**Kick-off: mobile disinfection robot for hospital trusts**

Regional hospital trusts are tendering for a wheeled service robot that drives itself through wards and corridors at night and fills the air with fine disinfectant mist. Staff now push hand foggers round. We expect 150 robots a year.

**What the tender fixes**
- Up to 8 litres of water-based disinfectant on board, and at least 1.2 l/h of mist, released 850 mm or more above the floor.
- Three hours' work per charge at a mean load of 242 W, from a 25.9 V supply.
- At most 650 mm wide, 700 mm long and 1,100 mm high, and 60 kg with liquid. It must turn round in a 1.5 m corridor.
- 1:12 ramps, on which it must also hold without power. Door sills of 10 mm. At least 0.6 m/s between wards. Some corridors end at open stairs.
- A red stop button between 0.6 and 1.7 m high.
- The trusts' existing dock: two sprung fingers 60 mm apart and 76 mm above the floor, 20 N each, 29.4 V and 8 A, with an infrared beacon midway.
- Porters fill, drain and clean it without tools. No liquid may stand in the mist maker when it rests.
- It is wiped down daily, and filling spills must not reach the electrics.
- It travels between sites by van, filled: 3 g vertical shock, up or down. If it is knocked over, the battery must stay in place.

**Money and means**
The lowest compliant price wins. Works cost should be about €6,000, with no more than €30,000 of tooling for the whole robot. We are sheet-metal and plastics fabricators. Two fitters with hand tools will build it, so big assemblies must go together from smaller ones made at the bench.

**Design reasoning**

**What the brief comes down to**

At the 60 kg limit, a 1:12 ramp pulls with 60 × 9.81 × 0.083 = 49 N. Rolling resistance at 2% adds 12 N. A 3 g shock puts 60 × 9.81 × 3 / 4 = 441 N on each of four wheels. Three hours at 242 W take 726 Wh.

**Making mist on 242 W**

1. *Ultrasonic atomiser.* Boiling 1.2 l/h takes 1.2 × 2.26 MJ / 3,600 s = 750 W, three times the whole budget. A pressure nozzle makes coarser drops that wet the floor. A bought 1.7 MHz atomiser gives 1.5 l/h for 120 W.

2. *Tank low, mist chamber high.* A tank above the chamber would need no pump, but it would lift 8 kg of liquid by some 300 mm and put the tank in the mist's way. The tank therefore stands at the tower's foot, and a diaphragm pump lifts the liquid.

3. *Level by overflow.* The discs need a steady 40 mm of liquid over them. The pump gives 0.4 l/min, sixteen times what the atomiser uses, and a standpipe returns the surplus. A 1.5 mm hole at its foot, flush with the bath's floor, empties the bath when the pump stops. Two float switches start and stop the atomiser.

4. *Short way out.* A 60 mm blower pushes air into the chamber. Mist passes a baffle, a 32 mm riser and a 16 mm nozzle, and leaves at 938 + 47 = 985 mm. Condensate runs back down the same way.

**Standing, turning and climbing**

5. *Two driven wheels and two casters.* Car-type steering cannot turn on the spot. With the drive axle near the nose, the tail sweeps a radius of 534 mm, so a turn needs 1.07 m. The tower stands 217 mm behind the axle. With a single rear caster, trailing, the sideways tipping line would pass 85 mm from its axis; two casters 320 mm apart make that about 190 mm. An acetal skid under the nose catches forward tipping.

6. *Sprung casters.* Four rigid wheels would let a drive wheel lift on uneven floors. Each caster hangs on a 12 mm aluminium arm, with a spring preloaded to 5.7 N/mm × 17 mm = 97 N and 10 mm of travel at the wheel.

7. *Hub motors.* Geared motors would fill the space between the axle clamps, where the motor driver stands. The ramp needs 61 N × 0.1 m / 2 = 3.1 N m a wheel; each direct-drive motor is rated at 5 N m and peaks at 12. At 76 rpm a 200 mm tyre runs at 0.80 m/s. Spring-applied brakes of 4 N m hold 2 × 4 / 0.1 = 80 N against 49 N. A tail switch releases them for pushing by hand.

8. *Fixed hollow axle.* The motor cable is 7.5 mm, so the stainless axle has a 9 mm bore and 15 mm seats for 6202 bearings. The tyre's middle lies between the two bearings and 49.5 mm outside the clamp. A 3 g shock gives 441 × 49.5 / 266 mm³ = 82 MPa at the clamp's edge, where a flat takes the motor's reaction. Yield is about 240 MPa.

**Not falling, not hitting**

9. *Stairs.* Front drop sensors look at the floor 180 mm ahead of the point where each tyre touches it. Braking at 0.9 m/s² stops the robot from 0.3 m/s in 50 mm, but needs 356 mm from 0.8 m/s. It may go fast only where the depth camera has already seen floor.

10. *People.* The stop button sits on the cap, 952 mm up and reachable from all sides. A laser scanner, sonars and side sensors watch the surroundings. Rubber safety edges close the tail, which swings in turns.

**Structure and skin on €30,000 of tooling**

11. *Load path.* A 4 mm steel tray, laser-cut and bent, carries axle blocks, casters and battery. Four posts lift a 6 mm aluminium deck, and the tower's four 20 mm slotted profiles stand on a foot plate bolted to that. A welded frame would need a fixture and straightening; here dowels set the axles and tower.

12. *Skins.* Injection moulds for large shells would use up the tooling budget. Base shell, skirt, cap and drip tray are vacuum formed, which asks for draft and generous radii. The tower is two ABS sheets, cut flat and bent hot over a form. Bezels, finger pull and dome are printed.

13. *Wetted parts.* The chamber is polypropylene plate, sheet and pipe, welded together under a screwed lid. The tank is rotationally moulded HDPE, so one simple mould gives a seamless body with a level that shows through.

**Battery, cables and spills**

14. *Pack as a drawer.* A 25.9 V, 40 Ah pack holds 1,036 Wh. It is strapped to a plate that slides out through the tail under a sheet tunnel. Computer, fuses and both base boards stand on that tunnel, behind a screwed service cover. The charging contacts sit in the drawer's face.

15. *Cables and hoses.* Most base leads are tied to a sheet bridge over the boards with push-in ties. In the tower the harness climbs the left side. The tank's drain hose is one length without a joint in the base, ending in a cock outside.

16. *Spills.* A tray under tank, pump and filler drains through the floor. A lip on the door frame leads spilt liquid into it.

**Bought**

Motors, brakes, encoders, bearings, tyres, casters, battery, driver, computer, sensors, display, atomiser, pump, blower, floats, hoses, necks, switches and fasteners.

**Making**

- Laser and press brake: tray, tunnel, strap, shelves and brackets.
- Turning and milling: axles, hubs, covers, clamps and nozzle.
- Forming: skins, drip tray and tank.
- Cutting and welding: mist chamber.

**Assembly by two fitters**

1. Build wheels and caster arms at the bench, and fit them to the tray.
2. Add sensors, driver, tunnel with its boards, and the tied harness bridge.
3. Add deck with scanner, then skirt and base shell.
4. Bolt on the tower frame; add tray, tank, mist unit, controller and top shelf.
5. Hang the front shell, screw on rear shell, cap and nozzle, and turn the dome into its bayonet.
6. Slide in the battery and close the service cover.

Porters open a door with a quarter-turn latch to reach filler, air filter and a 100 mm screw port over the discs. Axle clamps, motor driver and scanner are harder to reach: tower and base shell must come off.

**Check against the brief**

- Liquid, 8 l: met in two fills. The tank holds 7.1 l to its line and the bath about 1 l, so the last litre goes in once the bath is full.
- Mist, 1.2 l/h: 1.5 l/h by rating; output at the nozzle to be tested.
- Outlet height: met, 985 mm.
- Three hours at 242 W: met by capacity; to be tested. With 2 Ah kept back for brake release, a 30 Ah pack would give 28 × 25.9 / 242 = 3.0 h, which leaves nothing for ageing. To last until it has aged to 80%, the pack must hold (726 / 25.9 + 2) / 0.8 = 38 Ah. Seven rows of eight 5 Ah cells give 8 × 5 = 40 Ah and, at 21 × 70 mm each, fit the case. Aged to 80%, they still run the robot for (32 - 2) × 25.9 / 242 = 3.2 h.
- Size: met, 572 × 625 × 985 mm.
- Mass: met by estimate, 40 kg dry and 48 kg full; to be weighed.
- Turning in 1.5 m: met, 1.07 m.
- Ramp: met by torque and brakes; wet grip to be tested.
- Speed: met, 0.80 m/s on clear floor.
- 10 mm sill: to be tested. The skid clears it by 13 mm, but from rest and square on, with half the weight on the 75 mm casters, the tyres would need a friction of 0.93. The controller must therefore be programmed to take sills at 10°: the second caster then follows 320 × tan 10° = 56 mm behind the first, which is up after 26 mm. One caster at a time halves the friction to 0.46, which is to be tested.
- Stairs: to be tested at working speed, and missed above it, where safety rests on the camera. A second pair of drop sensors, high in the tower's front, must therefore see the floor beyond the 356 mm of braking plus the reaction path; their angle has to be worked out.
- Stop button: met, 952 mm.
- Dock: sizes met, with contacts 60 mm apart and 76 mm up and the receiver midway. The brakes' 80 N exceed the fingers' 2 × 20 = 40 N; docking to be tested.
- Work without tools: met for filling and draining, missed for cleaning the mist chamber. The port's lower edge lies 35 mm below the running level, so the porter must wait about ten minutes before opening it. Opened sooner, it pours disinfectant over him: a low, wide port with a hand-clamped cover must take its place, in the 71 mm between that level and the filter's duct. Whether a hand passes has to be tried.
- No standing liquid: missed in the feed hose. The bath's bleed sits flush with the floor, as 1.25 mm higher it would leave 1.25 mm × 101 cm² = 13 ml. The discs' recesses hold a little, so the blower must run on until floor and discs are dry; the time for that has to be measured. The feed hose's loop also holds a little and needs a bleed into the tank, whose branch and port have to be worked out.
- Wiping and spills: laps, gaskets and drip tray are provided; to be tested.
- Van shock: axle met at 82 MPa, or 82 × 4 / 3 = 109 MPa with the robot's own weight on top, against a yield of 240 MPa; the complete robot is to be tested.
- Knocked over: the strap holds the battery on all sides; to be tested.
- Cost: neither the €6,000 of works cost nor the €30,000 of tooling is shown yet; a priced parts list and mould quotes are needed before release. Formed and bent skins, sheet-metal structure, welded chamber and bought drives serve both.

The model that follows doesn't have the stair sensors, the low port and the loop's bleed yet. All three hold up its release: stair sensors and port for people's safety, the bleed because the tender fixes it.

design.py (build123d, millimetres) builds the pieces and their assembly, and ends with product, the parts list, where each made piece names the folder of its shop programs. Its other words: bodies: what moves as one, the first standing still; joins: how the copies of a body hold; joints: a tree, each at 0 in the pose drawn; stops: copies that meet at the end of a range; rolls: how it runs on the floor; springs: their two ends; cables: drawn only; order: each copy with the way it comes from, and how far; show: about six seconds of the product at work; along: threaded on before the wire is fixed; carries: the load of its use; yearly: how many are made in a year; spec: the ratings, loads, sizes and flows of such a product; drives: what moves each axis; tools: tool points with their payload. Part 1 of 5:

FILE: design.py
"""Wheeled misting robot: a hub-motor base that carries a tower with tank, ultrasonic atomiser and lit outlet dome.

The origin lies on the floor under the middle of the drive axle; the nose points to -y.
"""

import functools
import math

from build123d import *


UP, DOWN, RIGHT, LEFT, AHEAD, BEHIND = (0, 0, 1), (0, 0, -1), (1, 0, 0), (-1, 0, 0), (0, -1, 0), (0, 1, 0)
SIDES = (1, -1)
MIDDLE = [(0, 0)]


def tan(degrees):
    return math.tan(math.radians(degrees))


def sin(degrees):
    return math.sin(math.radians(degrees))


def cos(degrees):
    return math.cos(math.radians(degrees))


def pairs(*points):
    """Each point, and its mirror image across x = 0."""
    return [(side * x, y) for x, y in points for side in SIDES]


def corners(x, y):
    return pairs((x, -y), (x, y))


def circle_of(radius, count, start=0):
    angles = [math.radians(start + 360 * k / count) for k in range(count)]
    return [(radius * math.cos(a), radius * math.sin(a)) for a in angles]


def about(centres, points):
    """The pattern of points, repeated about each centre."""
    return [(a + x, b + y) for a, b in centres for x, y in points]


def facing(origin, normal, right=RIGHT):
    return Plane(origin=origin, x_dir=right, z_dir=normal)


# ---------------------------------------------------------------- standard sizes

PITCH = {3: 0.5, 4: 0.7, 5: 0.8, 6: 1, 8: 1.25, 12: 1, 16: 1.5, 22: 1}
TAP_DRILL = {3: 2.5, 4: 3.3, 5: 4.2, 6: 5, 8: 6.8}
CLEAR = {3: 3.4, 4: 4.5, 5: 5.5, 6: 6.6, 8: 9}
HEX_KEY = {3: 2, 4: 2.5, 5: 3, 6: 4, 8: 5}
BUTTON_HEAD = {3: (5.7, 1.65), 4: (7.6, 2.2), 5: (9.5, 2.75), 6: (10.5, 3.3), 8: (14, 4.4)}  # ISO 7380: across, high
CAP_HEAD = {4: 7, 8: 13}  # ISO 4762
SUNK_HEAD, COUNTERSINK = {5: 11.2, 6: 13.44}, {5: 11.4, 6: 13.6}  # ISO 10642
WASHER = {4: (9, 4.3, 0.8), 5: (10, 5.3, 1)}  # ISO 7089: across, bore, thick
WASHER_T, NUT_M5 = WASHER[4][2], (5, 8, 4.7)  # ISO 4032: thread, across flats, high
LOCK_NUT_M4, PRESS_STUD = (4, 7, 5), 4  # ISO 10511; the hole of a flush-head stud M4
DOWEL_D, DOWEL_L, DOWEL_PRESS, DOWEL_PUSH, DOWEL_SLIP = 6, 12, 5.97, 6.07, 6.1  # ISO 2338, and the reamed holes of three fits
CLINCH = {3: (4.2, 6.3, 1.5), 4: (5.4, 7.9, 2)}  # shank, body, height
STANDOFF_D, STANDOFF_L = 4.2, 12
INSERT_HOLE = {3: 4, 4: 5}
BEARING_BORE, BEARING_D, BEARING_W, BEARING_SPLIT = 15, 35, 11, 21.4  # 6202
BEARING_SEAT = BEARING_D - 0.02  # N7, with retaining compound: the outer rings turn under the load
PANEL_THREAD, PANEL_HOLE = 22, 22.3  # IEC 60947-5-1 switch hole
CORD, GROOVE = 2, 2.7  # all O-rings: cord, and width of the groove
WALL = 3  # of all ABS shells
SHEET, SHEET_R = 2, 2  # aluminium brackets: thickness, inner bend radius
PLATE = 6  # aluminium plates
BOARD_T, VOLTS, TOWER_VOLTS = 1.6, 25.9, 24
THIN_FOAM, THIN_GAP = 1.5, 1  # gaskets of closed-cell foam: as cut, as fitted
FOAM_T, FOAM_GAP = 3, 2

# ---------------------------------------------------------------- base shell and skirt
# Outlines are right halves: x, y and the corner's radius.

HEM_Z, BASE_TOP = 90, 326
HEM = [(226, -123, 51), (226, 222, 65), (254, 290, 75), (254, 470, 79)]
RAKE, SHOULDER_Z, DECK_RISE = 6, 184, 36  # the shoulder line rises rearward; its height over the axle
SHOULDER = [(222, -120, 48), (221, 226, 70), (248, 294, 70), (247, 466, 72)]
DECK_EDGE = [(192, -58, 34), (192, 242, 70), (200, 302, 70), (200, 430, 45)]
SHOULDER_PLANE = facing((0, 0, SHOULDER_Z), (0, -tan(RAKE), 1))
TOWER_Y = 217
PLINTH_FOOT, PLINTH_FOOT_Y, PLINTH_TOP, PLINTH_R = (356, 408), 208, 322, 44
SHOULDER_R, DECK_R, COVE_R, CROWN_R = 9, 10, 8, 7
TOP_OPENING, TOP_OPENING_R = (268, 228), 12
SHELL_SCREWS = [(x, TOWER_Y + side * 124) for x in (-100, 0, 100) for side in SIDES]
AXLE_NOTCH = 20
CAMERA_NOTCH, CAMERA_NOTCH_TOP = 88, 130
SERVICE_NOTCH, SERVICE_NOTCH_TOP = 220, 206  # in the rear wall
SERVICE_Z, SERVICE_W, SERVICE_TOP, SERVICE_R = 162, 264, 58, 10  # the cover, measured from the middle of its screws
SERVICE_KNEE, SERVICE_LIP, SERVICE_FLARE, SERVICE_GAP = -49, 16, 45, 2.2  # its lower edge laps over the battery hatch; its gasket as fitted
SERVICE_BLOCK, SERVICE_BLOCKS, SERVICE_INSERTS = (20, 100, 10), pairs((121, 0)), [(0, -38), (0, 38)]
SERVICE_SCREWS = about(SERVICE_BLOCKS, SERVICE_INSERTS)
HOSE_EXIT, COCK_AT = (-108, 26), (48, 26)  # the tank's hose leaves the plinth's rear slope, and its cock is stowed in a clip there

SKIRT_Z, SKIRT_TOP, SKIRT_PROUD, SKIRT_DRAFT, SKIRT_R = 34, 102, 5, 3, 8
SKIRT_OPENING = [(42, -113, 6), (42, -98, 4), (207, -98, 35), (207, 250, 30), (231, 300, 40), (231, 445, 55)]
SKIRT_SCREWS = pairs((56, -106), (140, -106), (120, 452), (170, 452))
TAPE_H, TAPE_T, TAPE_FROM = 8, 3.5, (78, 12, 112)  # foam tape between skirt and shell; where it ends at nose, axle and tail
SONAR_X, SONAR_Z, SONAR_EYES, SONAR_HOLE = 124, 80, pairs((11, 0)), 13

WINDOW_Z, NOSE_BEZEL, NOSE_BEZEL_R, NOSE_BEZEL_T, NOSE_GAP = 112, (112, 68), 14, 4, 1
WINDOW, WINDOW_DISH, PANE, PANE_T = (76, 26), (98, 50), (84, 32), 2
DIP_W, DIP_FLARE, DIP_R, DIP_Z = 114, 37, 10, WINDOW_Z - NOSE_BEZEL[1] / 2 - NOSE_GAP  # the skirt's rim dips round the bezel
APRON, APRON_Z = (150, 13.5), 83  # of the bezel: closes the dip below the shell's hem

RECESS_FLOOR, RECESS_TOP, RECESS_BACK, RECESS_WIDTHS = 226, 295, 37, (46, 136)
RECESS_WALL, RECESS_RIM, RECESS_RIM_T = 2.5, 5.5, 1.5
SILL, SILL_Y, SILL_H = (52, 52), -20, 5
RECESS_CUT = [(9, -14, 15), (76, 40, 5)]  # under the insert's rim
RECESS_LAMP, RECESS_LAMP_Z, RECESS_LEAD = (114, 12, 4), 288, -40
SCANNER_Y, SCANNER_Z, SCANNER_D, SCANNER_TOP = 13, 190, 42, 262
SCANNER_BASE, SCANNER_HOLES = (56, 21), corners(21.5, 21.5)
SCANNER_HOLE, COLLAR = 47, (48.2, SCANNER_D - 1, 10)  # a foam collar seals the gap, and gives where shell and deck differ
LEAD_HOLE = 8  # passes the plug of a lamp's lead

SIDE_EYE, SIDE_EYE_Z, SIDE_EYE_HOLE, SIDE_EYE_L = (44, 16), 124, 12, 18
SIDE_BEZEL, SIDE_BEZEL_R, SIDE_BEZEL_T, SIDE_BEZEL_RISE, SIDE_BEZEL_FLOOR = (58, 42), 14, 3.5, 7, 2
TAIL_Z, TAIL_SWITCHES, REAR_SONARS = 73, pairs((128, 0)), pairs((-160, 0))  # main switch and brake release; sonars
# Three safety edges close the tail from the start of one corner to that of the other. They stand 12 beyond all that is rigid, and the robot
# reverses and turns on the spot with 0.1 m/s at the tail, from which it stops in 6
EDGE_Z, EDGE_H, EDGE_R, EDGE_FLANK, EDGE_DEPTH, EDGE_FROM = 50, 14, 4, 8, 25, (114, 385)
EDGE_LEADS, HATCH_EDGE_LEAD = pairs((-144, -23)), (72, -14)
CONTACTS, CONTACT_RISE, CONTACT_D, CONTACT_L, CONTACT_SEAT = pairs((30, 0)), 3, 24, 14, 4  # the dock's sprung fingers reach in over the edge
CONTACT_BLOCK, CONTACT_BLOCK_T, CONTACT_WINDOW, CONTACT_PLAY = (128, 42), 15, (96, 34), 0.3
CONTACT_SCREWS, DOCK_EYE, DOCK_EYE_HOLE = pairs((55, 0)), 12, 12.3
CONTACT_POCKET, CONTACT_THREAD, STUD_L, LUG_T, LUG_L = CONTACT_D + 0.4, 8, 25, 0.8, 16


def skin_point(front, back, share, z):
    """The point at height z on the base's wall, that share of the way between two corners of its outline."""
    low, high = (Vector(*line[front][:2]) * (1 - share) + Vector(*line[back][:2]) * share for line in (HEM, SHOULDER))
    low, high = low + Vector(0, 0, HEM_Z), SHOULDER_PLANE.from_local_coords(high)
    return low + (high - low) * ((z - low.Z) / (high.Z - low.Z))


def side_eye_plane(side):
    centre, back, above = (Vector(side * p.X, p.Y, p.Z) for p in (
        skin_point(1, 2, 0.5, SIDE_EYE_Z), skin_point(1, 2, 0.6, SIDE_EYE_Z), skin_point(1, 2, 0.5, SIDE_EYE_Z + 10)))
    return facing(centre, (back - centre).cross(above - centre) * side, (back - centre) * side)


NOSE_POINT = skin_point(0, 0, 0, WINDOW_Z)
NOSE = facing((0, NOSE_POINT.Y, WINDOW_Z), (0, HEM_Z - WINDOW_Z, NOSE_POINT.Y - HEM[0][1]))
TAIL = facing((0, HEM[3][1] + SKIRT_PROUD - (SKIRT_TOP - TAIL_Z) * tan(SKIRT_DRAFT), TAIL_Z), (0, 1, -tan(SKIRT_DRAFT)), LEFT)
SERVICE_Y = skin_point(3, 3, 0, SERVICE_Z).Y
SERVICE = facing((0, SERVICE_Y, SERVICE_Z), (0, SERVICE_Z - HEM_Z, HEM[3][1] - SERVICE_Y), LEFT)
SIDE_EYES = [side_eye_plane(side) for side in SIDES]
DECK_PLANE = SHOULDER_PLANE.offset(DECK_RISE)
SLOPE_FOOT = DECK_PLANE.from_local_coords((0, PLINTH_FOOT_Y - PLINTH_FOOT[1] / 2))
SLOPE = facing(SLOPE_FOOT, (0, SLOPE_FOOT.Z - BASE_TOP, TOWER_Y - PLINTH_TOP / 2 - SLOPE_FOOT.Y))
REAR_FOOT = DECK_PLANE.from_local_coords((0, PLINTH_FOOT_Y + PLINTH_FOOT[1] / 2))
REAR_SLOPE = facing(REAR_FOOT, (0, BASE_TOP - REAR_FOOT.Z, REAR_FOOT.Y - TOWER_Y - PLINTH_TOP / 2), LEFT)

# ---------------------------------------------------------------- drive wheels
# A wheel's own z runs outward from the tyre's inner face, and its x points up.

TYRE_D, TYRE_W, TYRE_X, TYRE_R = 200, 45, 234, 19
AXLE_Z = TYRE_D / 2
RIM_D, LIP_D, LIP_W, HUB_W, TYRE_STRETCH = 152, 160, 4, 41, 4
HUB_WALL, MAGNET_D, MAGNET_BORE, MAGNET_Z, MAGNET_W, MAGNET_LEDGE = 5, 132, 120, 9, 22, 126
BOSS_D, BOSS_FOOT_D, BOSS_STEP, SEAL_D, SEAL_W = 44, 48, 15, 26, 7
BRAKE, BRAKE_Z, BRAKE_DISC, DISC_Z, BRAKE_SCREWS = (82, 50), 6.5, (72, 2.8), 8.6, circle_of(36.5, 3, 60)
ENCODER_HEAD, ENCODER_RING, ENCODER_SCREWS = (64, 36, 3), (46, BEARING_D + 0.2, 2), [(0, 27), (0, -27)]
INNER_BEARING, OUTER_BEARING, WAVE_WASHER = 8, 33, (20, 15.3, 0.6)  # the washer, as fitted, preloads both bearings
COVER_FACE, HUB_CAP_D, HUB_CAP_TOP, COVER_SCREWS = 46, 60, 52, circle_of(71, 6)
SPOKES, SPOKE_W, SPOKE_FIELD, SPOKE_DEPTH, SPOKE_R = 6, 12, (66, 126), 3, 4
SPIGOT_Z, COVER_RING_Z, COVER_RING = 35, 38, 129
HUB_MOUTH_L, HUB_MOUTH_ANGLE = 2, 30  # lead-in for the cover's greased O-ring
AXLE_END, AXLE_TIP, AXLE_BORE, AXLE_FLAT = -62, 43.5, 9, 6.5
COLLAR_D, COLLAR_Z, SEAT_D, SEAT_Z, SEAT_FLAT = 25, 20, 20, 22, 9
LEAD_Z, LEAD_PORT, LEAD_PORT_R, LEAD_CHANNEL, MOTOR_CABLE = 26.5, (9, 9), 3, (8, 6), 7.5
STATOR_WEB, STATOR_PRESS, STATOR_ROOM = (25, 29), 0.04, 84
CLAMP_L, CLAMP_W, CLAMP_HOLES, CLAMP_THREAD = 35, 60, corners(9, 20), 19
CLAMP_DOWELS, DOWEL_DEPTH = pairs((12, 0)), 9  # the dowels put both axles on one line
CAP_T, CAP_GAP, CAP_R, CAP_SLOT = 18, 1, 4, BEARING_BORE + 0.4
CLAMPS = pairs((TYRE_X + AXLE_END + CLAMP_L / 2, 0))
WHEELS = [facing((side * TYRE_X, 0, AXLE_Z), (side, 0, 0), UP).location for side in SIDES]

# ---------------------------------------------------------------- chassis and what it carries

CHASSIS_Z, CHASSIS_T, CHASSIS_R = SKIRT_Z + WALL, 4, 4
FLOOR_Z = CHASSIS_Z + CHASSIS_T
CHASSIS = [(211, -113, 45), (211, 236, 40), (243, 300, 60), (243, 460, 70)]
RAIL_H, RAIL_Y = 36, (-60, 220)
CASTERS, CASTER_WELL, WELL_SHIFT = pairs((160, 340)), (134, 140), 3
CASTER_D, CASTER_TRAIL, CASTER_H, CASTER_HOLES, CASTER_PLATE_T = 75, 25, 100, corners(22.5, 22.5), 3
CARRIER_T, CARRIER_W, CARRIER_END, CARRIER_SWING = 12, 60, 34, 4  # a trailing arm; its swing lifts the caster by 10
PIVOT_Y, GUIDE_Y, GUIDE_SLOT = -120, 84, (12, 14)  # from the caster's swivel
PIVOT_Z, PIVOT_PIN, PIVOT_PLAY = CASTER_H + CARRIER_T / 2, 6, 0.2
PIVOT_BLOCK, PIVOT_BLOCK_H, PIVOT_SCREWS, PIVOT_DOWELS = (32, 36), 77, [(-8, -10), (8, 10)], [(8, -10), (-8, 10)]
BUSH_D, BUSH_L, BUSH_FLANGE = 10, 8, (14, 2)
BUSH_BORE = PIVOT_PIN + 0.05  # sized last: a ball is pushed through both bushes once they are pressed in
POST_D, POST_FOOT_D, REBOUND_T, TOMMY_HOLE = 10, 20, 3, 5
SPRING_D, SPRING_WIRE, SPRING_COILS, SPRING_FITTED, SPRING_FREE = 24, 2.5, 7, 44, 61  # 97 N as fitted, 180 N on the buffer
BUFFER, SPRING_SEAT_D = (18, POST_D - 0.4, 30), 28
SPRING_Z = CASTER_H + CARRIER_T
SPRING_TOP = SPRING_Z + SPRING_FITTED
POST_SHOULDER = CASTER_H - REBOUND_T
SKID, SKID_H, SKID_CORNER, SKID_R, SKID_Y, SKID_HOLES = (76, 50), 14, 20, 10, -86, pairs((20, 9))  # 23 over the floor
SENSOR_Y, SENSOR_BRACKET_W, SENSOR_FOOT, SENSOR_SCREWS = -91, 296, 22, pairs((70, -77), (135, -77))
CAMERA_HOLES, SONAR_HOLES = pairs((22.5, 0)), pairs((16, 0))
# The front drop sensors look at the floor 180 ahead of each tyre. At 0.3 m/s the robot stops in 50; it goes faster, to 0.8 m/s, only where
# the depth camera has seen floor for a metre ahead. The rear ones look straight down, 100 behind the casters as these stand in reverse.
DROP_Z, DROP_OUT, DROP_YAW, DROP_TILT, DROP_PORT = 58, 16, 37, 64, 14  # DROP_OUT: from the centre of the skirt's corner
REAR_DROPS, DROP_HOLES, DROP_EYE, DROP_H = pairs((205, 418)), pairs((13, 0)), 12, 9
DROP_BRACKET, DROP_BRACKET_T, DROP_FEET = (36, 36), 3, pairs((10, 28))
DROP_CORNER = (HEM[0][0] - HEM[0][2] + DROP_OUT * sin(DROP_YAW), HEM[0][1] + HEM[0][2] - DROP_OUT * cos(DROP_YAW))
DROP_STANDS = [Pos(*at, FLOOR_Z) * Rot(0, 0, side * DROP_YAW) for at, side in zip(pairs(DROP_CORNER), SIDES)]
DROP_FACE = facing((0, 0, DROP_Z - FLOOR_Z), (0, sin(DROP_TILT), cos(DROP_TILT)))
FRONT_DROPS = [stand * DROP_FACE.location for stand in DROP_STANDS]
# The pack is strapped to the hatch, a drawer that slides out through the tail; the tunnel guides it, and carries computer and boards.
BATTERY, BATTERY_Y, BATTERY_PLAY, PAD_T = (270, 160, 85), 272, 1, 2
PACK = Pos(0, BATTERY_Y) * Rot(0, 0, 90)
HATCH_W, HATCH_FRONT, HATCH_T, HATCH_FACE, HATCH_HOLES = 170, 104, 3, (224, 52), pairs((102, -8), (102, 6))
HATCH_NOTCH, HATCH_SILL, TAIL_TABS, TAIL_TAB_TOP = HATCH_W + 4, FLOOR_Z - 1, (92, 112), 13
CHASSIS_WINDOW = (120, 250)
STRAP_W, STRAP_FOOT, STRAP_TAB, STRAP_HOLES = 60, 26, 24, corners(151, 16)
HATCH_TOP = FLOOR_Z + HATCH_T
BATTERY_TOP = HATCH_TOP + PAD_T + BATTERY[2]
STRAP_Z = BATTERY_TOP + FOAM_GAP
TUNNEL_W, TUNNEL_Y, TUNNEL_FOOT, TUNNEL_GAP = HATCH_W + 3, (132, 446), 22, (225, 412)  # no feet beside the casters
TUNNEL_SCREWS, ROOF_Z = pairs((100, 145), (100, 212), (100, 429)), STRAP_Z + SHEET + 2
ROOF_TOP = ROOF_Z + SHEET
DRIVER_AT, DRIVER_HOLES = (0, 46), corners(69, 38)
COMPUTER_AT, COMPUTER_HOLES = (-20, 207), corners(52, 67)
CONTACTOR_AT, FUSE_AT, UNIT_HOLES, UNIT_FOOT = (125, 70), (-46, 432), pairs((22, 0)), 4
BOARD_Z = ROOF_Z + STANDOFF_L
POWER_AT, POWER_BOARD, POWER_HOLES = Pos(38, 376, BOARD_Z) * Rot(0, 0, 90), (140, 90), corners(65, 40)
CONTROL_AT, CONTROL_BOARD, CONTROL_HOLES = Pos(-46, 351, BOARD_Z) * Rot(0, 0, 90), (130, 72), corners(60, 31)
POWER_PLUGS = {"battery": (50, 33), "drives": (22, 33), "charge": (-6, 34), "tower": (-30, 34), "coil": (-50, 36),
               "stop": (-61, 16), "logic": (-61, -20), "computer": (-61, -2)}
CONTROL_ROW = {"sonar": -48, "drop": -36, "eye": -25, "edge": 24, "rear drop": 35, "rear sonar": 47}
CONTROL_PLUGS = {**{f"{hand} {name}": (x, y) for hand, y in (("left", 30), ("right", -30)) for name, x in CONTROL_ROW.items()},
                 "band": (-14, 30), "tower": (2, 30), "recess": (-15, -30), "logic": (-2, -30), "stop": (12, -30),
                 "computer": (-59, -8), "can": (-59, 18), "dock": (59, 0), "middle edge": (57, 10.5)}
DECK_POSTS, DECK_POST_D, POST_THREAD = pairs((130, 128), (103, 285)), 16, 14
DECK_Z = BASE_TOP - WALL - PLATE
DECK_SIDE, DECK_CORNER, DECK_WINDOW = 296, 36, (80, 130)
SCANNER_BRACKET_W, SCANNER_POSTS = 64, pairs((20, 88))
BAND_LEAD, DECK_LEAD_D = (-50, -124), LEAD_HOLE + 3
CONVERTER_AT, CONVERTER, CONVERTER_FOOT, CONVERTER_HOLES = (-100, 190), (74, 52, 32), 5, [(0, -32), (0, 32)]  # the deck is its heat sink
# The harness is tied to a bridge over the boards: power leads and those of the tower lie on it, the signal leads hang under it.
BRIDGE_Z, BRIDGE_Y, BRIDGE_R, BRIDGE_W = 210, (222, 458), 4, 20  # BRIDGE_W: of its legs, wings and tongue
BRIDGE_LEGS, BRIDGE_STUD_Z, BRIDGE_FORK = (232, 386), 122, 10
BRIDGE_WINDOWS = [((-30, 50), (266, 312)), ((-30, 28), (338, 404)), ((-62, -28), (418, 444)), ((-8, 18), (418, 444)), ((-96, -62), (340, 366))]
TIE_HOLE, TIE_BARB, TIE_W, TIE_REACH = 4.8, (5.6, 3), 3.6, 10  # push-mount ties; TIE_REACH: from the sheet to the middle of the leads
UNDER, OVER = BRIDGE_Z - TIE_REACH, BRIDGE_Z + SHEET + TIE_REACH
TRUNK_X, TRUNK_END, POWER_X, EYE_Y, REAR_Y, SWITCH_Y, PACK_Y, WING_TIP = -46, 132, 66, 326, 418, 438, 451, 190  # the lines that the looms follow
NOSE_TIE_Z, NOSE_RUN_Z = 140, 60

# ---------------------------------------------------------------- tower skin
# Tower sizes are taken from the tower's axis. FRONT and REAR lie on the outer faces, their y running up from the foot.

TOWER = Pos(0, TOWER_Y, 0)
BAND_SIDE, BAND_H, BAND_R, BAND_EDGE = 306, 18, 43, 4
BAND_SEAM, BAND_SEAM_Y = 2, BAND_R - BAND_SIDE / 2  # a groove on each flank, where the front corner ends
BAND_Z, BAND_GASKET = BASE_TOP + FOAM_GAP, (1, 5)  # white foam under the band seals it, and takes up the heights of shell and frame
BAND_LIP_H, BAND_LIP_PLAY, BAND_INSIDE = 5, 0.8, 272
TOWER_Z, TOWER_TOP, TOWER_SIDE, TOWER_R, FACE_LEAN, FLANK_LEAN = BAND_Z + BAND_H, 905, 290, 35, 2.5, 1
SEAM_Y, SEAM_GAP, SEAM_STRIP = 75, 0.8, (20, 520)  # the tower is closed from two bent shells
FRONT = facing((0, -TOWER_SIDE / 2, TOWER_Z), (0, -1, tan(FACE_LEAN)))
REAR = facing((0, TOWER_SIDE / 2, TOWER_Z), (0, 1, tan(FACE_LEAN)), LEFT)
FLANKS = [facing((side * TOWER_SIDE / 2, SEAM_Y, TOWER_Z), (side, 0, tan(FLANK_LEAN)), (0, side, 0)) for side in SIDES]
SCREEN_V, SCREEN, BEZEL, BEZEL_T = 407, (155, 116), (196, 166), 5
PRINT_PLAY = 1.2  # of printed pieces in the shell's cut openings
SCREEN_OPENING, DISPLAY, SCREEN_SCREWS = (186, 156), (171, 129, 5), corners(70, 71)
SCREEN_BRACKET, SCREEN_BRACKET_WINDOW = (200, 166), (140, 100)
PULL_V, PULL, PULL_RIM, PULL_DEPTH = 511, (92, 24), 4, 22
SLOT_V, SLOT = 315, (68, 6)
GRILLE_V, GRILLE, GRILLE_PITCH, GRILLE_HOLE = 182, (24, 31), 7, 3
MESH = (172, 222, 0.5)  # behind the grille
BOSS_U, BOSS_SIZE, LUG_W, LUG_RISE, LUG_REACH = 92, (14, 12), 14, 13, 16
REAR_LOW, REAR_HIGH, REAR_SLOT = pairs((91, 310)), pairs((60, 539)), (CLEAR[4], 6)  # the rear shell's screws
DOOR_V, DOOR, DOOR_R, DOOR_GAP = 316, (150, 392), 8, 1  # opens on filler, chamber and filter
DOOR_LAP, DOOR_BOND = 6, 7.5  # its frame, inward and outward from the door's edge
BIB_DROP, BIB_L, BIB_LEAN = 12, 22, 45  # the frame's sill runs on as a bib
HINGES, HINGE_HOLES, HINGE_LIFT = [(DOOR[0] / 2 + DOOR_GAP / 2, DOOR_V + v) for v in (-130, 130)], [(11, -12), (11, 12)], 4
LATCH, LATCH_CAM, CAM_T, DOOR_SWING = (-46, 356), (42, 18), 4, 150
STOP_U, STOP_W, STOP_L, STOP_H, STOP_LAND, STOP_RAMP = -70, 10, 50, 7, 18, 15
REED_AT, MAGNET_AT = (45, DOOR_V + DOOR[1] / 2 + 1), (45, DOOR_V + DOOR[1] / 2 - 13)
CAP_GAP_Z, CAP_KNEE, CAP_TOP, CAP_FACE, CAP_FACE_R, CAP_DRAFT = 0.8, 913, 938, (236, 198), 22, 3
CAP_SEAL_WEB, CAP_SEAL_LIP, CAP_SEAL_T = 1, (-4, 4), 2
DOME_D, DOME_RISE, LIGHT_PIPES, PIPE_D = 105, -4, circle_of(17, 4), 5
BUTTON_AT, BUTTON_D, BUTTON_H, BUTTON_TRAVEL = (82, 0), 27, 14, 4
BUTTON_KEY, BUTTON_KEY_D = [(11.3, 0)], 3.2  # the keyway of IEC 60947-5-1 holds the switch while its button is twisted free

# ---------------------------------------------------------------- tower frame and mist system

FOOT_Z, FOOT_PLATE = DECK_Z + PLATE, (262, 220)
FOOT_TOP = FOOT_Z + PLATE
TOWER_BOLTS, DOWELS = corners(118, 68), [(-60, -92), (60, 92)]
UPRIGHTS, PROFILE, PROFILE_SLOT = corners(110, 90), 20, 6.2  # 20 x 20 profile, slot 6, core 4.2
HARNESS_AT, SHELF_HARNESS, HARNESS_D, GROMMET_WALL = (-114, 45), (-100, 45), 24, 2.5
SHELF_Z, TOP_SHELF_Z, SHELF_DROP, SHELF_SCREW_Z = 668, 898, 26, 655
SHELF_FRONT, SHELF_BACK, SHELF_EAR, SHELF_STRIP, SHELF_LIP = -110, 88, (649, 663), 83, (156, 16)
REST_PIN, REST_PIN_PROUD = (4, 20), 3  # in each upright: the shelf's ears and slot nuts rest on it
REST_PIN_Z = SHELF_EAR[0] - REST_PIN[0] / 2
TRAY = [(-97, -111, 14), (97, -111, 14), (97, -10, 8), (128, -10, 10), (128, 54, 10), (97, 54, 8), (97, 129, 14), (-97, 129, 14)]  # it reaches under pump, filler and bib
TRAY_H, TRAY_T, TRAY_DRAFT, TRAY_SCREWS = 20, 2, 4, corners(74, 78)
DRAIN_AT, DRAIN_D, DRAIN_HOLE, DRAIN_HOSE = (112, 30), 9, 10.2, 12
OUTLET_AT, OUTLET_D, OUTLET_TAIL, OUTLET_BORE = (62, 0), 12, 40, 7  # in the tank's floor
OUTLET_SHANK = 20  # the tray's grommet seals on it, and is wide enough to pass the hose with its clip
OUTLET_SEAT, EXIT_SEAT = OUTLET_SHANK + 2 * GROMMET_WALL, DRAIN_HOSE + 2 * GROMMET_WALL
TANK, TANK_R, TANK_WALL, TANK_PAD, TANK_PADS = (184, 210, 240), 14, 4, (170, 30, 5), [(0, -78), (0, 78)]
TANK_Z = FOOT_TOP + TRAY_T + TANK_PAD[2]
TANK_TOP = TANK_Z + TANK[2]
FILLER_AT, FILLER_D, FILLER_PITCH = (0, 58), 58, 4
FILLER_LEAN, FILLER_BEND, FILLER_L, NECK_FLANGE = 45, 30, 40, 3  # the neck leans toward the door
DIP_AT, BUNG_D, STRAINER = (62, 70), 24, (20, 28)  # the suction hose runs on as a dip tube; bung and strainer come out through the door
FILL_LEVEL, FILL_MARK = TANK[2] - TANK_WALL - 32, (50, 2, 0.5)  # leaves 1.1 litres free for the 1.03 of the bath
TANK_FLOATS, TANK_FLOAT_L = [(55, 30), (55, FILL_LEVEL)], 70  # low and full, in the rear wall; they pull out rearward with their bungs
TIE_Y, TIE_X, TIE_ROD_L, TANK_BAR = -22, 110, 270, (244, 24)
TIE_RODS = pairs((TIE_X, TIE_Y))
CHAMBER, CHAMBER_R, CHAMBER_WALL = (140, 130, 180), 12, 4
FLOOR_SIZE, FLOOR_R, FLOOR_T, FLOOR_SCREWS, GROOVE_W, GROOVE_DEPTH = (164, 176), 12, 8, corners(55, 79), 5, 2
FLANGE, FLANGE_T, FLANGE_R, LID_T = (178, 168), 12, 20, 12
LID_SCREWS = [*corners(82, 45), (0, -77), (0, 77)]
BATH_Z = SHELF_Z + SHEET + FLOOR_T
FLANGE_TOP = BATH_Z + CHAMBER[2]
LID_INSERT = (5.6, 8, 8)  # body, length, collar
LID_Z = FLANGE_TOP + FOAM_GAP  # the lid is screwed down onto the collars of the inserts
LID_TOP = LID_Z + LID_T
PORT_Z, PORT_D, PORT_L, PORT_PITCH = 756, 100, 18, 4  # a hand goes through it to wipe or change the discs; the bath is empty at rest
ATOMISER, SINK, ATOMISER_SCREWS, ATOMISER_RING, WATER_OVER_DISCS = (99, 27), (54, 34), circle_of(36, 4, 45), 86, 40
STANDPIPE_AT, STANDPIPE_D, STANDPIPE_BORE, STANDPIPE_TAIL, OVERFLOW_HOSE = (-54, -49), 20, 16, 40, 25
BLEED_D, BLEED_Z = 1.5, 0.75  # flush with the floor; lets the bath run back into the tank when the pump rests; the two hold 8 litres between them
RIM_Z = BATH_Z + ATOMISER[1] + WATER_OVER_DISCS  # of the standpipe
FEED_AT, HOSE_BORE, HOSE_D, BARB_L = (54, 49), 6, 9, 16
PUMP_AT, PUMP_PORTS, PUMP_HOLES, PUMP_PAD = (104, 22), [(0, -10), (0, 10)], [(0, -32), (0, 32)], (30, 78, 3)
FLOATS, FLOAT_DEPTHS, FLOAT_HOLE = [(-54, 49), (54, -49)], (18, 8), 8.2  # low and high; each switches that far under the standpipe's rim
FLOAT_DROPS = [LID_Z - RIM_Z + depth for depth in FLOAT_DEPTHS]
FLOAT_SEAL, FLOAT_SEAL_GAP = (15, 8, 1.5), 1.2
BAFFLE_D, BAFFLE_T, BAFFLE_DROP, BAFFLE_POSTS = 76, 3, 12, [(0, -29), (0, 29)]  # it leaves the discs their 100 of free height over the water
BAFFLE_POST, BAFFLE_SEAT = (10, BAFFLE_DROP + LID_T), 10.4
BLOWER_AT, BLOWER, BLOWER_MOUTH, BLOWER_SEAT = (-56, 0), (25, 60), (19, 30), 3
BLOWER_HOLES, BLOWER_FOOT, BLOWER_FEET = pairs((24, 44)), 20, [(12, -24), (12, 24)]
DUCT_X, DUCT_Z, DUCT_WALL, HOOD_W, HOOD_TOP, INLET_D = (-98, BLOWER_AT[0] - BLOWER[0] / 2), (LID_TOP + 3, 890), 1.5, 48, 926, 36
PLENUM_Y, PLENUM_END, PLENUM_Z, DUCT_SCREWS = (85, 101), 46, 816, [(-40, 77), (36, 77)]
FILTER, FILTER_T, FILTER_Z, FILTER_SQUEEZE = (86, 32), 8, 835, 1
RISER_D, RISER_BORE, RISER_SOCKET, RISER_PLAY, RISER_RING, RISER_FLOAT = 40, 32, 9, 0.2, 37, 3
NOZZLE_FOOT, NOZZLE_D, NOZZLE_FLANGE, NOZZLE_STEM, NOZZLE_BORE, NOZZLE_TOP = -18, 48, (94, THIN_GAP, 11), 22, 16, 47
NOZZLE_SCREWS, NOZZLE_RING, NOZZLE_RING_Z, DOME_LEAD, DOME_LEAD_D = circle_of(34, 4, 45), 19, 41, (0, 34), 9
NOZZLE_LAND, DOME_BORE = 78, 22.5  # the land bears on the cap; the gasket lies round it
DOME_MOUTH_L, DOME_MOUTH_ANGLE, DOME_MOUTH_R = 2.5, 20, 0.5  # ISO 3601-2 lead-in for the nozzle's O-ring
BAYONET_D, BAYONET_H, BAYONET_LUGS, BAYONET_W, BAYONET_TURN = 88, 4, 3, 12, 15
LIGHT_RING, LIGHT_RING_SCREWS, PIPE_Z = (84, 24), pairs((34, 0)), 16
MIST_Z, MIST_BOARD, MIST_HOLES, MIST_PANEL, PANEL_DEPTH, PANEL_SCREWS = 790, (140, 80), corners(65, 35), (200, 96), 40, corners(90, 34)
MIST_PLUGS = {"power": (46, -31), "atomiser": (24, -31), "link": (0, -33), "tank float": (-22, -33), "full float": (-36, -33), "door": (-62, 20),
              "pump": (62, 0), "low float": (-52, 33), "stop": (-34, 33), "dome": (-6, 33), "blower": (22, 33), "high float": (49, 33)}
SPACER_L = CAP_TOP - WALL - TOP_SHELF_Z - SHEET
RISER_Z = LID_TOP - RISER_SOCKET
RISER_L = CAP_TOP + NOZZLE_FOOT + RISER_SOCKET - RISER_Z


# ---------------------------------------------------------------- features


def outline(points, inset=0):
    """The sketch of a counter-clockwise outline with round corners, moved inward by inset."""
    with BuildSketch() as sketch:
        Polygon(*[p[:2] for p in points], align=None)
        if inset:
            offset(amount=-inset, kind=Kind.INTERSECTION)
        for k, (x, y, r) in enumerate(points):
            (ax, ay, _), (bx, by, _) = points[k - 1], points[(k + 1) % len(points)]
            convex = (x - ax) * (by - y) > (y - ay) * (bx - x)
            fillet(sketch.vertices().sort_by_distance((x, y, 0))[0], r - inset if convex else r + inset)
    return sketch.face()


def rounded(half, inset=0):
    """A symmetric outline, from its right half."""
    return outline([*half, *[(-x, y, r) for x, y, r in reversed(half)]], inset)


def oblong(size, r=0, inset=0):
    """The sketch of a rectangle with round corners; a radius of half its width gives round ends."""
    w, h = size[0] - 2 * inset, size[1] - 2 * inset
    with BuildSketch() as sketch:
        if not r:
            Rectangle(w, h)
        elif 2 * r < min(size[:2]):
            RectangleRounded(w, h, r - inset)
        else:
            SlotOverall(max(w, h), min(w, h), rotation=0 if w > h else 90)
    return sketch.face()


def disc(d):
    with BuildSketch() as sketch:
        Circle(d / 2)
    return sketch.face()


def pad(size, z0, z1, at=MIDDLE, r=0, on=Plane.XY, mode=Mode.ADD):
    """Extrudes a rectangle from z0 to z1 at each point of a plane."""
    extrude([on * Pos(x, y, z0) * oblong(size, r) for x, y in at], z1 - z0, on.z_dir, mode=mode)


def boss(d, z0, z1, at=MIDDLE, on=Plane.XY, mode=Mode.ADD):
    """A cylinder from z0 to z1 at each point of a plane."""
    with Locations(*[on.location * Pos(x, y, (z0 + z1) / 2) for x, y in at]):
        Cylinder(d / 2, abs(z1 - z0), mode=mode)


def slab(xs, ys, zs, inset=0, mode=Mode.ADD):
    """A box between two values of each coordinate."""
    with Locations(tuple(sum(span) / 2 for span in (xs, ys, zs))):
        Box(*[abs(b - a) - 2 * inset for a, b in (xs, ys, zs)], mode=mode)


pocket = functools.partial(pad, mode=Mode.SUBTRACT)
hole = functools.partial(boss, mode=Mode.SUBTRACT)


def tapped(d, mouth, end, at=MIDDLE, on=Plane.XY):
    """A blind thread from mouth to end, its core drilled three pitches further."""
    hole(d, mouth, end, at, on)
    hole(TAP_DRILL[d], mouth, end + math.copysign(3 * PITCH[d], end - mouth), at, on)


def countersunk(d, face, at, on=Plane.XY):
    """Holes for countersunk screws."""
    with Locations(*[on.location * Pos(x, y, face) for x, y in at]):
        CounterSinkHole(CLEAR[d] / 2, COUNTERSINK[d] / 2, counter_sink_angle=90)


def turned(profile, mode=Mode.ADD):
    """Revolves a profile of (diameter, z) points about z."""
    with BuildSketch(Plane.XZ) as sketch:
        Polygon(*[(d / 2, z) for d, z in profile], align=None)
    revolve(sketch.sketch, Axis.Z, mode=mode)


def ring_groove(bore, z):
    """The groove of an O-ring with that bore."""
    turned([(bore, z - GROOVE / 2), (bore + 8, z - GROOVE / 2), (bore + 8, z + GROOVE / 2), (bore, z + GROOVE / 2)], Mode.SUBTRACT)


def bent(on, points, start, end, t=SHEET, r=SHEET_R):
    """A strip of sheet along a bent centre line, extruded from start to end along the plane's normal."""
    with BuildSketch(on.offset(start)) as sketch:
        with BuildLine():
            FilletPolyline(*points, radius=r + t / 2)
        trace(line_width=t)
    extrude(sketch.sketch, end - start, on.z_dir)


def edges_on(shape, plane):
    return [e for e in shape.edges() if all(abs(plane.to_local_coords(e @ t).Z) < 1e-3 for t in (0, 0.5, 1))]


def level(z):
    return Plane.XY.offset(z)


def point(frame, *local):
    return tuple((frame * Pos(*local)).position)


def plan(frames, points):
    """Where the points of each frame lie, seen from above."""
    return [point(frame, *p)[:2] for frame in frames for p in points]


ACROSS = facing((0, 0, 0), AHEAD)  # x and z as seen from the front
ALONG = Plane.YZ  # y and z as seen from the right
UNDERSIDE = facing((0, 0, 0), DOWN)


# ---------------------------------------------------------------- base skin


@functools.cache
def base_body(inset=0):
    """The base's outer form: drafted wall, raked chamfer, deck and plinth. With an inset, the room inside."""
    shoulder, deck, top = SHOULDER_PLANE.offset(-inset / 2), DECK_PLANE.offset(-inset), level(BASE_TOP - inset)
    plinth = lambda w, d: oblong((w - 1.6 * inset, d - 1.2 * inset), PLINTH_R - 0.7 * inset)
    foot = deck * Pos(0, PLINTH_FOOT_Y - 0.1 * inset) * plinth(*PLINTH_FOOT)
    with BuildPart() as body:
        loft([level(HEM_Z) * rounded(HEM, inset), shoulder * rounded(SHOULDER, inset), deck * rounded(DECK_EDGE, 0.4 * inset)], ruled=True)
        loft([foot, top * TOWER * plinth(PLINTH_TOP, PLINTH_TOP)], ruled=True)
        fillet(edges_on(body, shoulder), SHOULDER_R - inset)
        fillet([e for e in edges_on(body, deck) if foot.distance_to(e) > 1], DECK_R - inset)
        fillet([e for e in edges_on(body, deck) if foot.distance_to(e) < 1], COVE_R + inset)
        fillet(edges_on(body, top), CROWN_R - inset)
    return body.part


def make_base_shell():
    with BuildPart() as part:
        add(base_body())
        add(base_body(WALL), mode=Mode.SUBTRACT)
        pocket(TOP_OPENING, DECK_Z, TOWER_Z, [(0, TOWER_Y)], TOP_OPENING_R)
        hole(CLEAR[4], DECK_Z, TOWER_Z, SHELL_SCREWS)
        hole(DECK_LEAD_D, DECK_Z, TOWER_Z, about([(0, TOWER_Y)], [BAND_LEAD]))
        recess_cut(0, Mode.SUBTRACT)
        pocket((AXLE_NOTCH, 2 * AXLE_NOTCH), -TYRE_X, TYRE_X, [(0, AXLE_Z - AXLE_NOTCH / 2)], AXLE_NOTCH / 2, ALONG)
        pocket((CAMERA_NOTCH, 20), HEM_Z, CAMERA_NOTCH_TOP, [(0, HEM[0][1])])
        for eye in SIDE_EYES:
            hole(SIDE_EYE_HOLE, -2 * WALL, WALL, on=eye)
        pocket((SERVICE_NOTCH, 20), HEM_Z, SERVICE_NOTCH_TOP, [(0, SERVICE_Y)])
        hole(CLEAR[4], -2 * WALL, WALL, SERVICE_SCREWS, SERVICE)
        hole(EXIT_SEAT, -2 * WALL, WALL, [HOSE_EXIT], REAR_SLOPE)
        hole(CLEAR[4], -2 * WALL, WALL, [COCK_AT], REAR_SLOPE)
    return part.part


def make_service_cover():
    """Right behind it lie the fuses, both boards and the plugs of the battery hatch. Its lip sheds what runs down it outside the hatch."""
    middle, tip = WALL / 2, (SERVICE_KNEE - SERVICE_LIP * cos(SERVICE_FLARE), WALL / 2 + SERVICE_LIP * sin(SERVICE_FLARE))
    with BuildPart() as part:
        bent(ALONG, [tip, (SERVICE_KNEE, middle), (SERVICE_R, middle)], -SERVICE_W / 2, SERVICE_W / 2, WALL, WALL)
        fillet(part.edges().filter_by(lambda edge: abs(edge.length - WALL) < 1e-3).sort_by(Axis.Y)[:2], SERVICE_R / 2)
        pad((SERVICE_W, SERVICE_TOP), 0, WALL, [(0, SERVICE_TOP / 2)], SERVICE_R)
        hole(CLEAR[4], 0, WALL, SERVICE_SCREWS)
    return part.part


def make_service_gasket():
    """Seals the cover along the top and the sides of the notch."""
    top = SERVICE_NOTCH_TOP - SERVICE_Z
    with BuildPart() as part:
        extrude(rounded([(SERVICE_W / 2, SERVICE_KNEE + 2, 2), (SERVICE_W / 2, SERVICE_TOP, SERVICE_R)], 1), FOAM_T, UP)
        pocket((SERVICE_NOTCH + 2, 2 * SERVICE_TOP), 0, FOAM_T, [(0, top + 1 - SERVICE_TOP)], 4)
        hole(CLEAR[4], 0, FOAM_T, SERVICE_SCREWS)
    return part.part


def make_service_block():
    """Stiffens one side of the notch, and takes the inserts for the cover's screws."""
    with BuildPart() as part:
        pad(SERVICE_BLOCK, 0, SERVICE_BLOCK[2], r=3)
        hole(INSERT_HOLE[4], 0, SERVICE_BLOCK[2], SERVICE_INSERTS)
    return part.part


def skirt_section(z, inset=0):
    return level(z) * rounded(HEM, inset - SKIRT_PROUD + (SKIRT_TOP - z) * tan(SKIRT_DRAFT))


def skirt_body(inset=0):
    low = SKIRT_Z + inset
    with BuildPart() as body:
        loft([skirt_section(z, inset) for z in (low, SKIRT_TOP)], ruled=True)
        fillet(edges_on(body, level(low)), SKIRT_R - inset)
    return body.part

def make_skirt():
    nose, flare = -HEM[0][1], (SKIRT_TOP - DIP_Z) * tan(DIP_FLARE)
    with BuildPart() as part:
        add(skirt_body())
        add(skirt_body(WALL), mode=Mode.SUBTRACT)
        extrude(level(SKIRT_Z) * rounded(SKIRT_OPENING), WALL, UP, mode=Mode.SUBTRACT)
        hole(CLEAR[4], SKIRT_Z, CHASSIS_Z, SKIRT_SCREWS)
        pocket((AXLE_NOTCH, 2 * AXLE_NOTCH), -TYRE_X, TYRE_X, [(0, AXLE_Z + AXLE_NOTCH / 2)], AXLE_NOTCH / 2, ALONG)
        dip = rounded([(DIP_W / 2, DIP_Z, DIP_R), (DIP_W / 2 + 2 * flare, 2 * SKIRT_TOP - DIP_Z, 1)])
        extrude(ACROSS.offset(nose - 10) * dip, 20, AHEAD, mode=Mode.SUBTRACT)
        hole(SONAR_HOLE, nose - 10, nose + 10, about(pairs((SONAR_X, SONAR_Z)), SONAR_EYES), ACROSS)
        for eye in FRONT_DROPS:
            hole(DROP_PORT, -60, -20, on=Plane(eye))
        pocket((HATCH_NOTCH, 30), HATCH_SILL, SKIRT_TOP, [(0, HEM[3][1])])
        hole(CLEAR[4], -2 * WALL, WALL, HATCH_HOLES, TAIL)
        hole(PANEL_HOLE, -2 * WALL, WALL, TAIL_SWITCHES + REAR_SONARS, TAIL)
        hole(LEAD_HOLE, -2 * WALL, WALL, EDGE_LEADS, TAIL)
    return part.part


def make_skirt_seal(end):
    """Foam tape inside the skirt's rim, from the axle to the nose (-1) or to the tail (1); it sheds what runs down the shell."""
    with BuildPart() as part:
        extrude(level(-TAPE_H / 2) * rounded(HEM, WALL - SKIRT_PROUD), TAPE_H, UP)
        extrude(level(-TAPE_H / 2) * rounded(HEM, WALL - SKIRT_PROUD + TAPE_T), TAPE_H, UP, mode=Mode.SUBTRACT)
        slab((TAPE_FROM[1 + end], 300), (end * TAPE_FROM[1], end * 500), (-TAPE_H, TAPE_H), mode=Mode.INTERSECT)
    return part.part


def edge_body():
    """The outer form of the safety edges: slim where a corner begins, deep across the tail."""
    with BuildPart() as body:
        loft([Pos(0, EDGE_DEPTH - EDGE_FLANK) * skirt_section(EDGE_Z + way * EDGE_H / 2, -EDGE_FLANK) for way in SIDES], ruled=True)
        fillet([edge for way in SIDES for edge in edges_on(body, level(EDGE_Z + way * EDGE_H / 2))], EDGE_R)
    return body.part


def make_safety_edge(side):
    """A hollow rubber bumper with a switching strip behind its skin; it feels what the tail backs or swings into."""
    with BuildPart() as part:
        add(edge_body())
        add(skirt_body(), mode=Mode.SUBTRACT)
        slab((side * EDGE_FROM[0], side * 300), (EDGE_FROM[1], 520), (0, SKIRT_TOP), mode=Mode.INTERSECT)
        boss(LEAD_HOLE - 0.4, -WALL - 1, 1, [EDGE_LEADS[SIDES.index(side)]], TAIL)
    return part.part


def make_middle_edge():
    """The same across the battery hatch, with which it comes out."""
    with BuildPart() as part:
        add(edge_body())
        pad((HATCH_FACE[0], SKIRT_TOP), HATCH_T, 2 * EDGE_DEPTH, on=TAIL, mode=Mode.INTERSECT)
        pad((12, 14), HATCH_T, HATCH_T + 6, [HATCH_EDGE_LEAD], 3, TAIL)
        boss(LEAD_HOLE - 0.4, -1, HATCH_T, [HATCH_EDGE_LEAD], TAIL)
    return part.part


def make_side_bezel():
    """The dished surround of a side sensor. It is bonded by a pad in its middle, and its ends clear the curves of the wall."""
    at, floor, rim = [(0, SIDE_BEZEL_RISE)], SIDE_BEZEL_FLOOR, SIDE_BEZEL_T
    with BuildPart() as part:
        pad(SIDE_BEZEL, 0.6, rim, at, SIDE_BEZEL_R)
        fillet(edges_on(part, level(rim)), 1.5)
        pad([s - 20 for s in SIDE_BEZEL], 0, 0.6, [(0, SIDE_BEZEL_RISE / 2)], 4)
        loft([Pos(0, SIDE_BEZEL_RISE, z) * oblong(SIDE_BEZEL, SIDE_BEZEL_R, inset) for z, inset in ((floor, 4.5), (rim, 3))], mode=Mode.SUBTRACT)
        hole(SIDE_EYE_HOLE, 0, rim)
    return part.part


def make_nose_bezel():
    with BuildPart() as part:
        pad(NOSE_BEZEL, 0, NOSE_BEZEL_T, r=NOSE_BEZEL_R)
        fillet(edges_on(part, level(NOSE_BEZEL_T)), 2)
        loft([level(NOSE_BEZEL_T / 2) * oblong(WINDOW_DISH, NOSE_BEZEL_R, 5), level(NOSE_BEZEL_T) * oblong(WINDOW_DISH, NOSE_BEZEL_R)], mode=Mode.SUBTRACT)
        pocket(WINDOW, 0, NOSE_BEZEL_T, r=WINDOW[1] / 2)
        pad(APRON, -WALL, 0, [(0, APRON_Z - WINDOW_Z)], 1)
    return part.part


def make_nose_window():
    with BuildPart() as part:
        pad(PANE, 0, PANE_T, r=6)
    return part.part


def trough(grow, back):
    """The V-shaped form of the deck recess, from the sill to y = back."""
    flare = (RECESS_WIDTHS[1] - RECESS_WIDTHS[0]) / 2 / (RECESS_TOP - RECESS_FLOOR)
    low, high = (w / 2 + grow * (math.hypot(1, flare) + way * flare) for w, way in zip(RECESS_WIDTHS, (-1, 1)))
    with BuildPart() as form:
        with BuildSketch(ACROSS.offset(-back)):
            Polygon((-low, RECESS_FLOOR - grow), (low, RECESS_FLOOR - grow), (high, RECESS_TOP + grow), (-high, RECESS_TOP + grow), align=None)
        extrude(amount=back - SILL_Y)
    return form.part


def recess_cut(inset, mode):
    extrude(level(SHOULDER_Z) * rounded(RECESS_CUT, inset), BASE_TOP - SHOULDER_Z, UP, mode=mode)


def make_recess_insert():
    """Lines the scanner's recess; its rim and sill lie on the shell and hide the cut edge."""
    with BuildPart() as rim:
        add(trough(RECESS_RIM, 2 * RECESS_BACK))
        split(bisect_by=SLOPE.offset(RECESS_RIM_T), keep=Keep.BOTTOM)
        pad(SILL, -1, SILL_H, [(0, SILL_Y)], 4, DECK_PLANE)
        add(base_body(), mode=Mode.SUBTRACT)
    with BuildPart() as room:
        add(trough(0, RECESS_BACK))
        recess_cut(RECESS_WALL, Mode.INTERSECT)
    with BuildPart() as keel:  # stiffens the sill round the scanner
        pad((SILL[0] + 12, 2 * (RECESS_BACK + RECESS_WALL)), RECESS_FLOOR - 13, RECESS_FLOOR - 1)
        add(base_body(), mode=Mode.INTERSECT)
    with BuildPart() as part:
        add(trough(RECESS_WALL, 2 * RECESS_BACK))
        split(bisect_by=SLOPE.offset(RECESS_RIM_T), keep=Keep.BOTTOM)
        add(keel)
        recess_cut(0.5, Mode.INTERSECT)
        add(rim)
        add(room, mode=Mode.SUBTRACT)
        hole(SCANNER_HOLE, SCANNER_Z, BASE_TOP, [(0, SCANNER_Y)])
        hole(LEAD_HOLE, -RECESS_BACK - 2 * RECESS_WALL, -RECESS_BACK, [(RECESS_LEAD, RECESS_LAMP_Z)], ACROSS)
    return part.part


CONTACT_FLANGE = CONTACT_BLOCK_T - HATCH_T
CONTACT_NOSE = oblong(CONTACT_WINDOW, CONTACT_WINDOW[1] / 2, CONTACT_PLAY)


def make_contact_block():
    """Lies behind the hatch; its nose fills the window flush."""
    with BuildPart() as part:
        pad(CONTACT_BLOCK, 0, CONTACT_FLANGE, r=CONTACT_BLOCK[1] / 2)
        extrude(CONTACT_NOSE, CONTACT_BLOCK_T, UP)
        hole(CONTACT_POCKET, CONTACT_SEAT, CONTACT_BLOCK_T, CONTACTS)
        hole(CLEAR[5], 0, CONTACT_SEAT, CONTACTS)
        hole(DOCK_EYE_HOLE, 0, CONTACT_BLOCK_T)
        hole(4, 0, CONTACT_FLANGE, CONTACT_SCREWS)
    return part.part


def shaft_profile(d, length, edge=0.5):
    return [(d - 2 * edge, 0), (d, edge), (d, length - edge), (d - 2 * edge, length)]


def shaft(profile):
    """A solid turned piece from its outer profile."""
    turned([(0, profile[0][1]), *profile, (0, profile[-1][1])])


def make_charging_contact():
    with BuildPart() as part:
        shaft(shaft_profile(CONTACT_D, CONTACT_L, 1))
        tapped(5, 0, CONTACT_THREAD)
    return part.part


LUG_BARREL = 4.5
LUG_AXIS = facing((0, 0, LUG_T - LUG_BARREL / 2 + 0.1), BEHIND)


def make_ring_lug():
    with BuildPart() as part:
        boss(WASHER[5][0], 0, LUG_T)
        pad((LUG_BARREL - 1, LUG_L / 2), 0, LUG_T, [(0, LUG_L / 3)])
        boss(LUG_BARREL, LUG_L / 2, LUG_L, on=LUG_AXIS)
        hole(WASHER[5][1], 0, LUG_T)
    return part.part


BOOT_D, BOOT_H, BOOT_WALL, BOOT_TAIL = 13, 17, 1.5, 22
LUG_SEAT = WASHER[5][2] + NUT_M5[2]  # the first nut clamps the contact to its block, the second the lug to the first
BOOT_AXIS = facing(LUG_AXIS.origin - Vector(0, 0, LUG_SEAT + LUG_T), BEHIND)


def make_terminal_boot():
    """Threaded on the lead before its lug is crimped; it is stretched over lug and washer, and covers stud and nuts."""
    with BuildPart() as part:
        boss(BOOT_D, -BOOT_H, 0)
        boss(LUG_BARREL + 2 * BOOT_WALL, 0, BOOT_TAIL, on=BOOT_AXIS)
        hole(WASHER[5][0] - 0.4, BOOT_WALL - BOOT_H, 0)
        hole(LUG_BARREL - 0.4, 0, LUG_L + 2, on=BOOT_AXIS)
        hole(3, LUG_L, BOOT_TAIL, on=BOOT_AXIS)
    return part.part


# ---------------------------------------------------------------- drive wheels

INNER_SHOULDER, OUTER_SHOULDER = INNER_BEARING + BEARING_W, OUTER_BEARING - WAVE_WASHER[2]
AXLE_PROFILE = [(BEARING_BORE - 2, AXLE_END), (BEARING_BORE, AXLE_END + 1), (BEARING_BORE, INNER_SHOULDER), (SEAT_D, INNER_SHOULDER),
                (SEAT_D, COLLAR_Z), (COLLAR_D, COLLAR_Z), (COLLAR_D, SEAT_Z), (SEAT_D, SEAT_Z), (SEAT_D, OUTER_SHOULDER - 0.4),
                (SEAT_D - 0.8, OUTER_SHOULDER), (BEARING_BORE, OUTER_SHOULDER), (BEARING_BORE, AXLE_TIP - 1), (BEARING_BORE - 2, AXLE_TIP)]
HUB_OUTSIDE = [(LIP_D - 2, 0), (LIP_D, 1), (LIP_D, LIP_W), (RIM_D, LIP_W), (RIM_D, HUB_W - 1), (RIM_D - 2, HUB_W)]
HUB_BORE = [(BEARING_D + 1, INNER_SHOULDER), (BEARING_SEAT, INNER_SHOULDER - 0.5), (BEARING_SEAT, INNER_BEARING), (SEAL_D, INNER_BEARING),
            (SEAL_D, 0.5), (SEAL_D + 1, 0)]
MAGNET_SEAT = [(MAGNET_D + 2 * HUB_MOUTH_L * tan(HUB_MOUTH_ANGLE), HUB_W), (MAGNET_D, HUB_W - HUB_MOUTH_L), (MAGNET_D, MAGNET_Z)]
SPIGOT_D = MAGNET_D - 0.1
COVER_INBOARD = [(SPIGOT_D - 1, SPIGOT_Z), (SPIGOT_D, SPIGOT_Z + 0.5), (SPIGOT_D, HUB_W), (LIP_D, HUB_W)]
COVER_OUTBOARD = [(LIP_D, COVER_FACE - 1.5), (LIP_D - 3, COVER_FACE), (HUB_CAP_D, COVER_FACE), (HUB_CAP_D - 6, HUB_CAP_TOP - 2), (HUB_CAP_D - 20, HUB_CAP_TOP)]
COVER_BORE = [(SEAL_D, OUTER_BEARING + BEARING_W + 2), (SEAL_D, OUTER_BEARING + BEARING_W), (BEARING_SEAT, OUTER_BEARING + BEARING_W),
              (BEARING_SEAT, SPIGOT_Z + 0.5), (BEARING_D + 1, SPIGOT_Z)]
HUB_THREAD = 9


def make_axle():
    """Fixed and hollow: the motor lead runs through it, and two flats carry the reaction torque."""
    with BuildPart() as part:
        shaft(AXLE_PROFILE)
        hole(AXLE_BORE, AXLE_END, LEAD_Z + LEAD_PORT[1] / 2)
        pocket((10, 30), AXLE_END, AXLE_END + CLAMP_L, [(AXLE_FLAT + 5, 0)])  # its end butts against the cap, and sets the track
        pocket((10, 30), SEAT_Z, OUTER_BEARING, [(-SEAT_FLAT - 5, 0)])
        pocket(LEAD_PORT, 0, SEAT_D, [(0, LEAD_Z)], LEAD_PORT_R, ALONG)
    return part.part


def make_axle_lead_bush():
    with BuildPart() as part:
        for inset, mode in ((-0.1, Mode.ADD), (0.7, Mode.SUBTRACT)):
            extrude(ALONG.offset(AXLE_BORE / 2) * Pos(0, LEAD_Z) * oblong(LEAD_PORT, LEAD_PORT_R, inset), SEAT_D / 2, RIGHT, mode=mode)
        boss(SEAT_D - 0.1, 0, AXLE_TIP, mode=Mode.INTERSECT)
    return part.part


def make_wheel_hub():
    with BuildPart() as part:
        turned([*HUB_OUTSIDE, *MAGNET_SEAT, (MAGNET_LEDGE, MAGNET_Z),
                (MAGNET_LEDGE, HUB_WALL), (BOSS_FOOT_D, HUB_WALL), (BOSS_FOOT_D, BOSS_STEP), (BOSS_D, BOSS_STEP), (BOSS_D, INNER_SHOULDER), *HUB_BORE])
        pocket((10, 30), BRAKE_Z, BOSS_STEP, pairs((BOSS_D / 2 + 5, 0)))  # two flats drive the brake's disc
        tapped(4, HUB_W, HUB_W - HUB_THREAD, COVER_SCREWS)
    return part.part


def spoke_pocket():
    """The sketch of one field between two spokes of the wheel cover."""
    with BuildSketch() as sketch:
        Circle(SPOKE_FIELD[1] / 2)
        Circle(SPOKE_FIELD[0] / 2, mode=Mode.SUBTRACT)
        with PolarLocations(0, SPOKES // 2, angular_range=180):
            Rectangle(LIP_D, SPOKE_W, mode=Mode.SUBTRACT)
        fillet(sketch.vertices(), SPOKE_R)
    return sketch.faces().sort_by(Axis.Y)[-1]
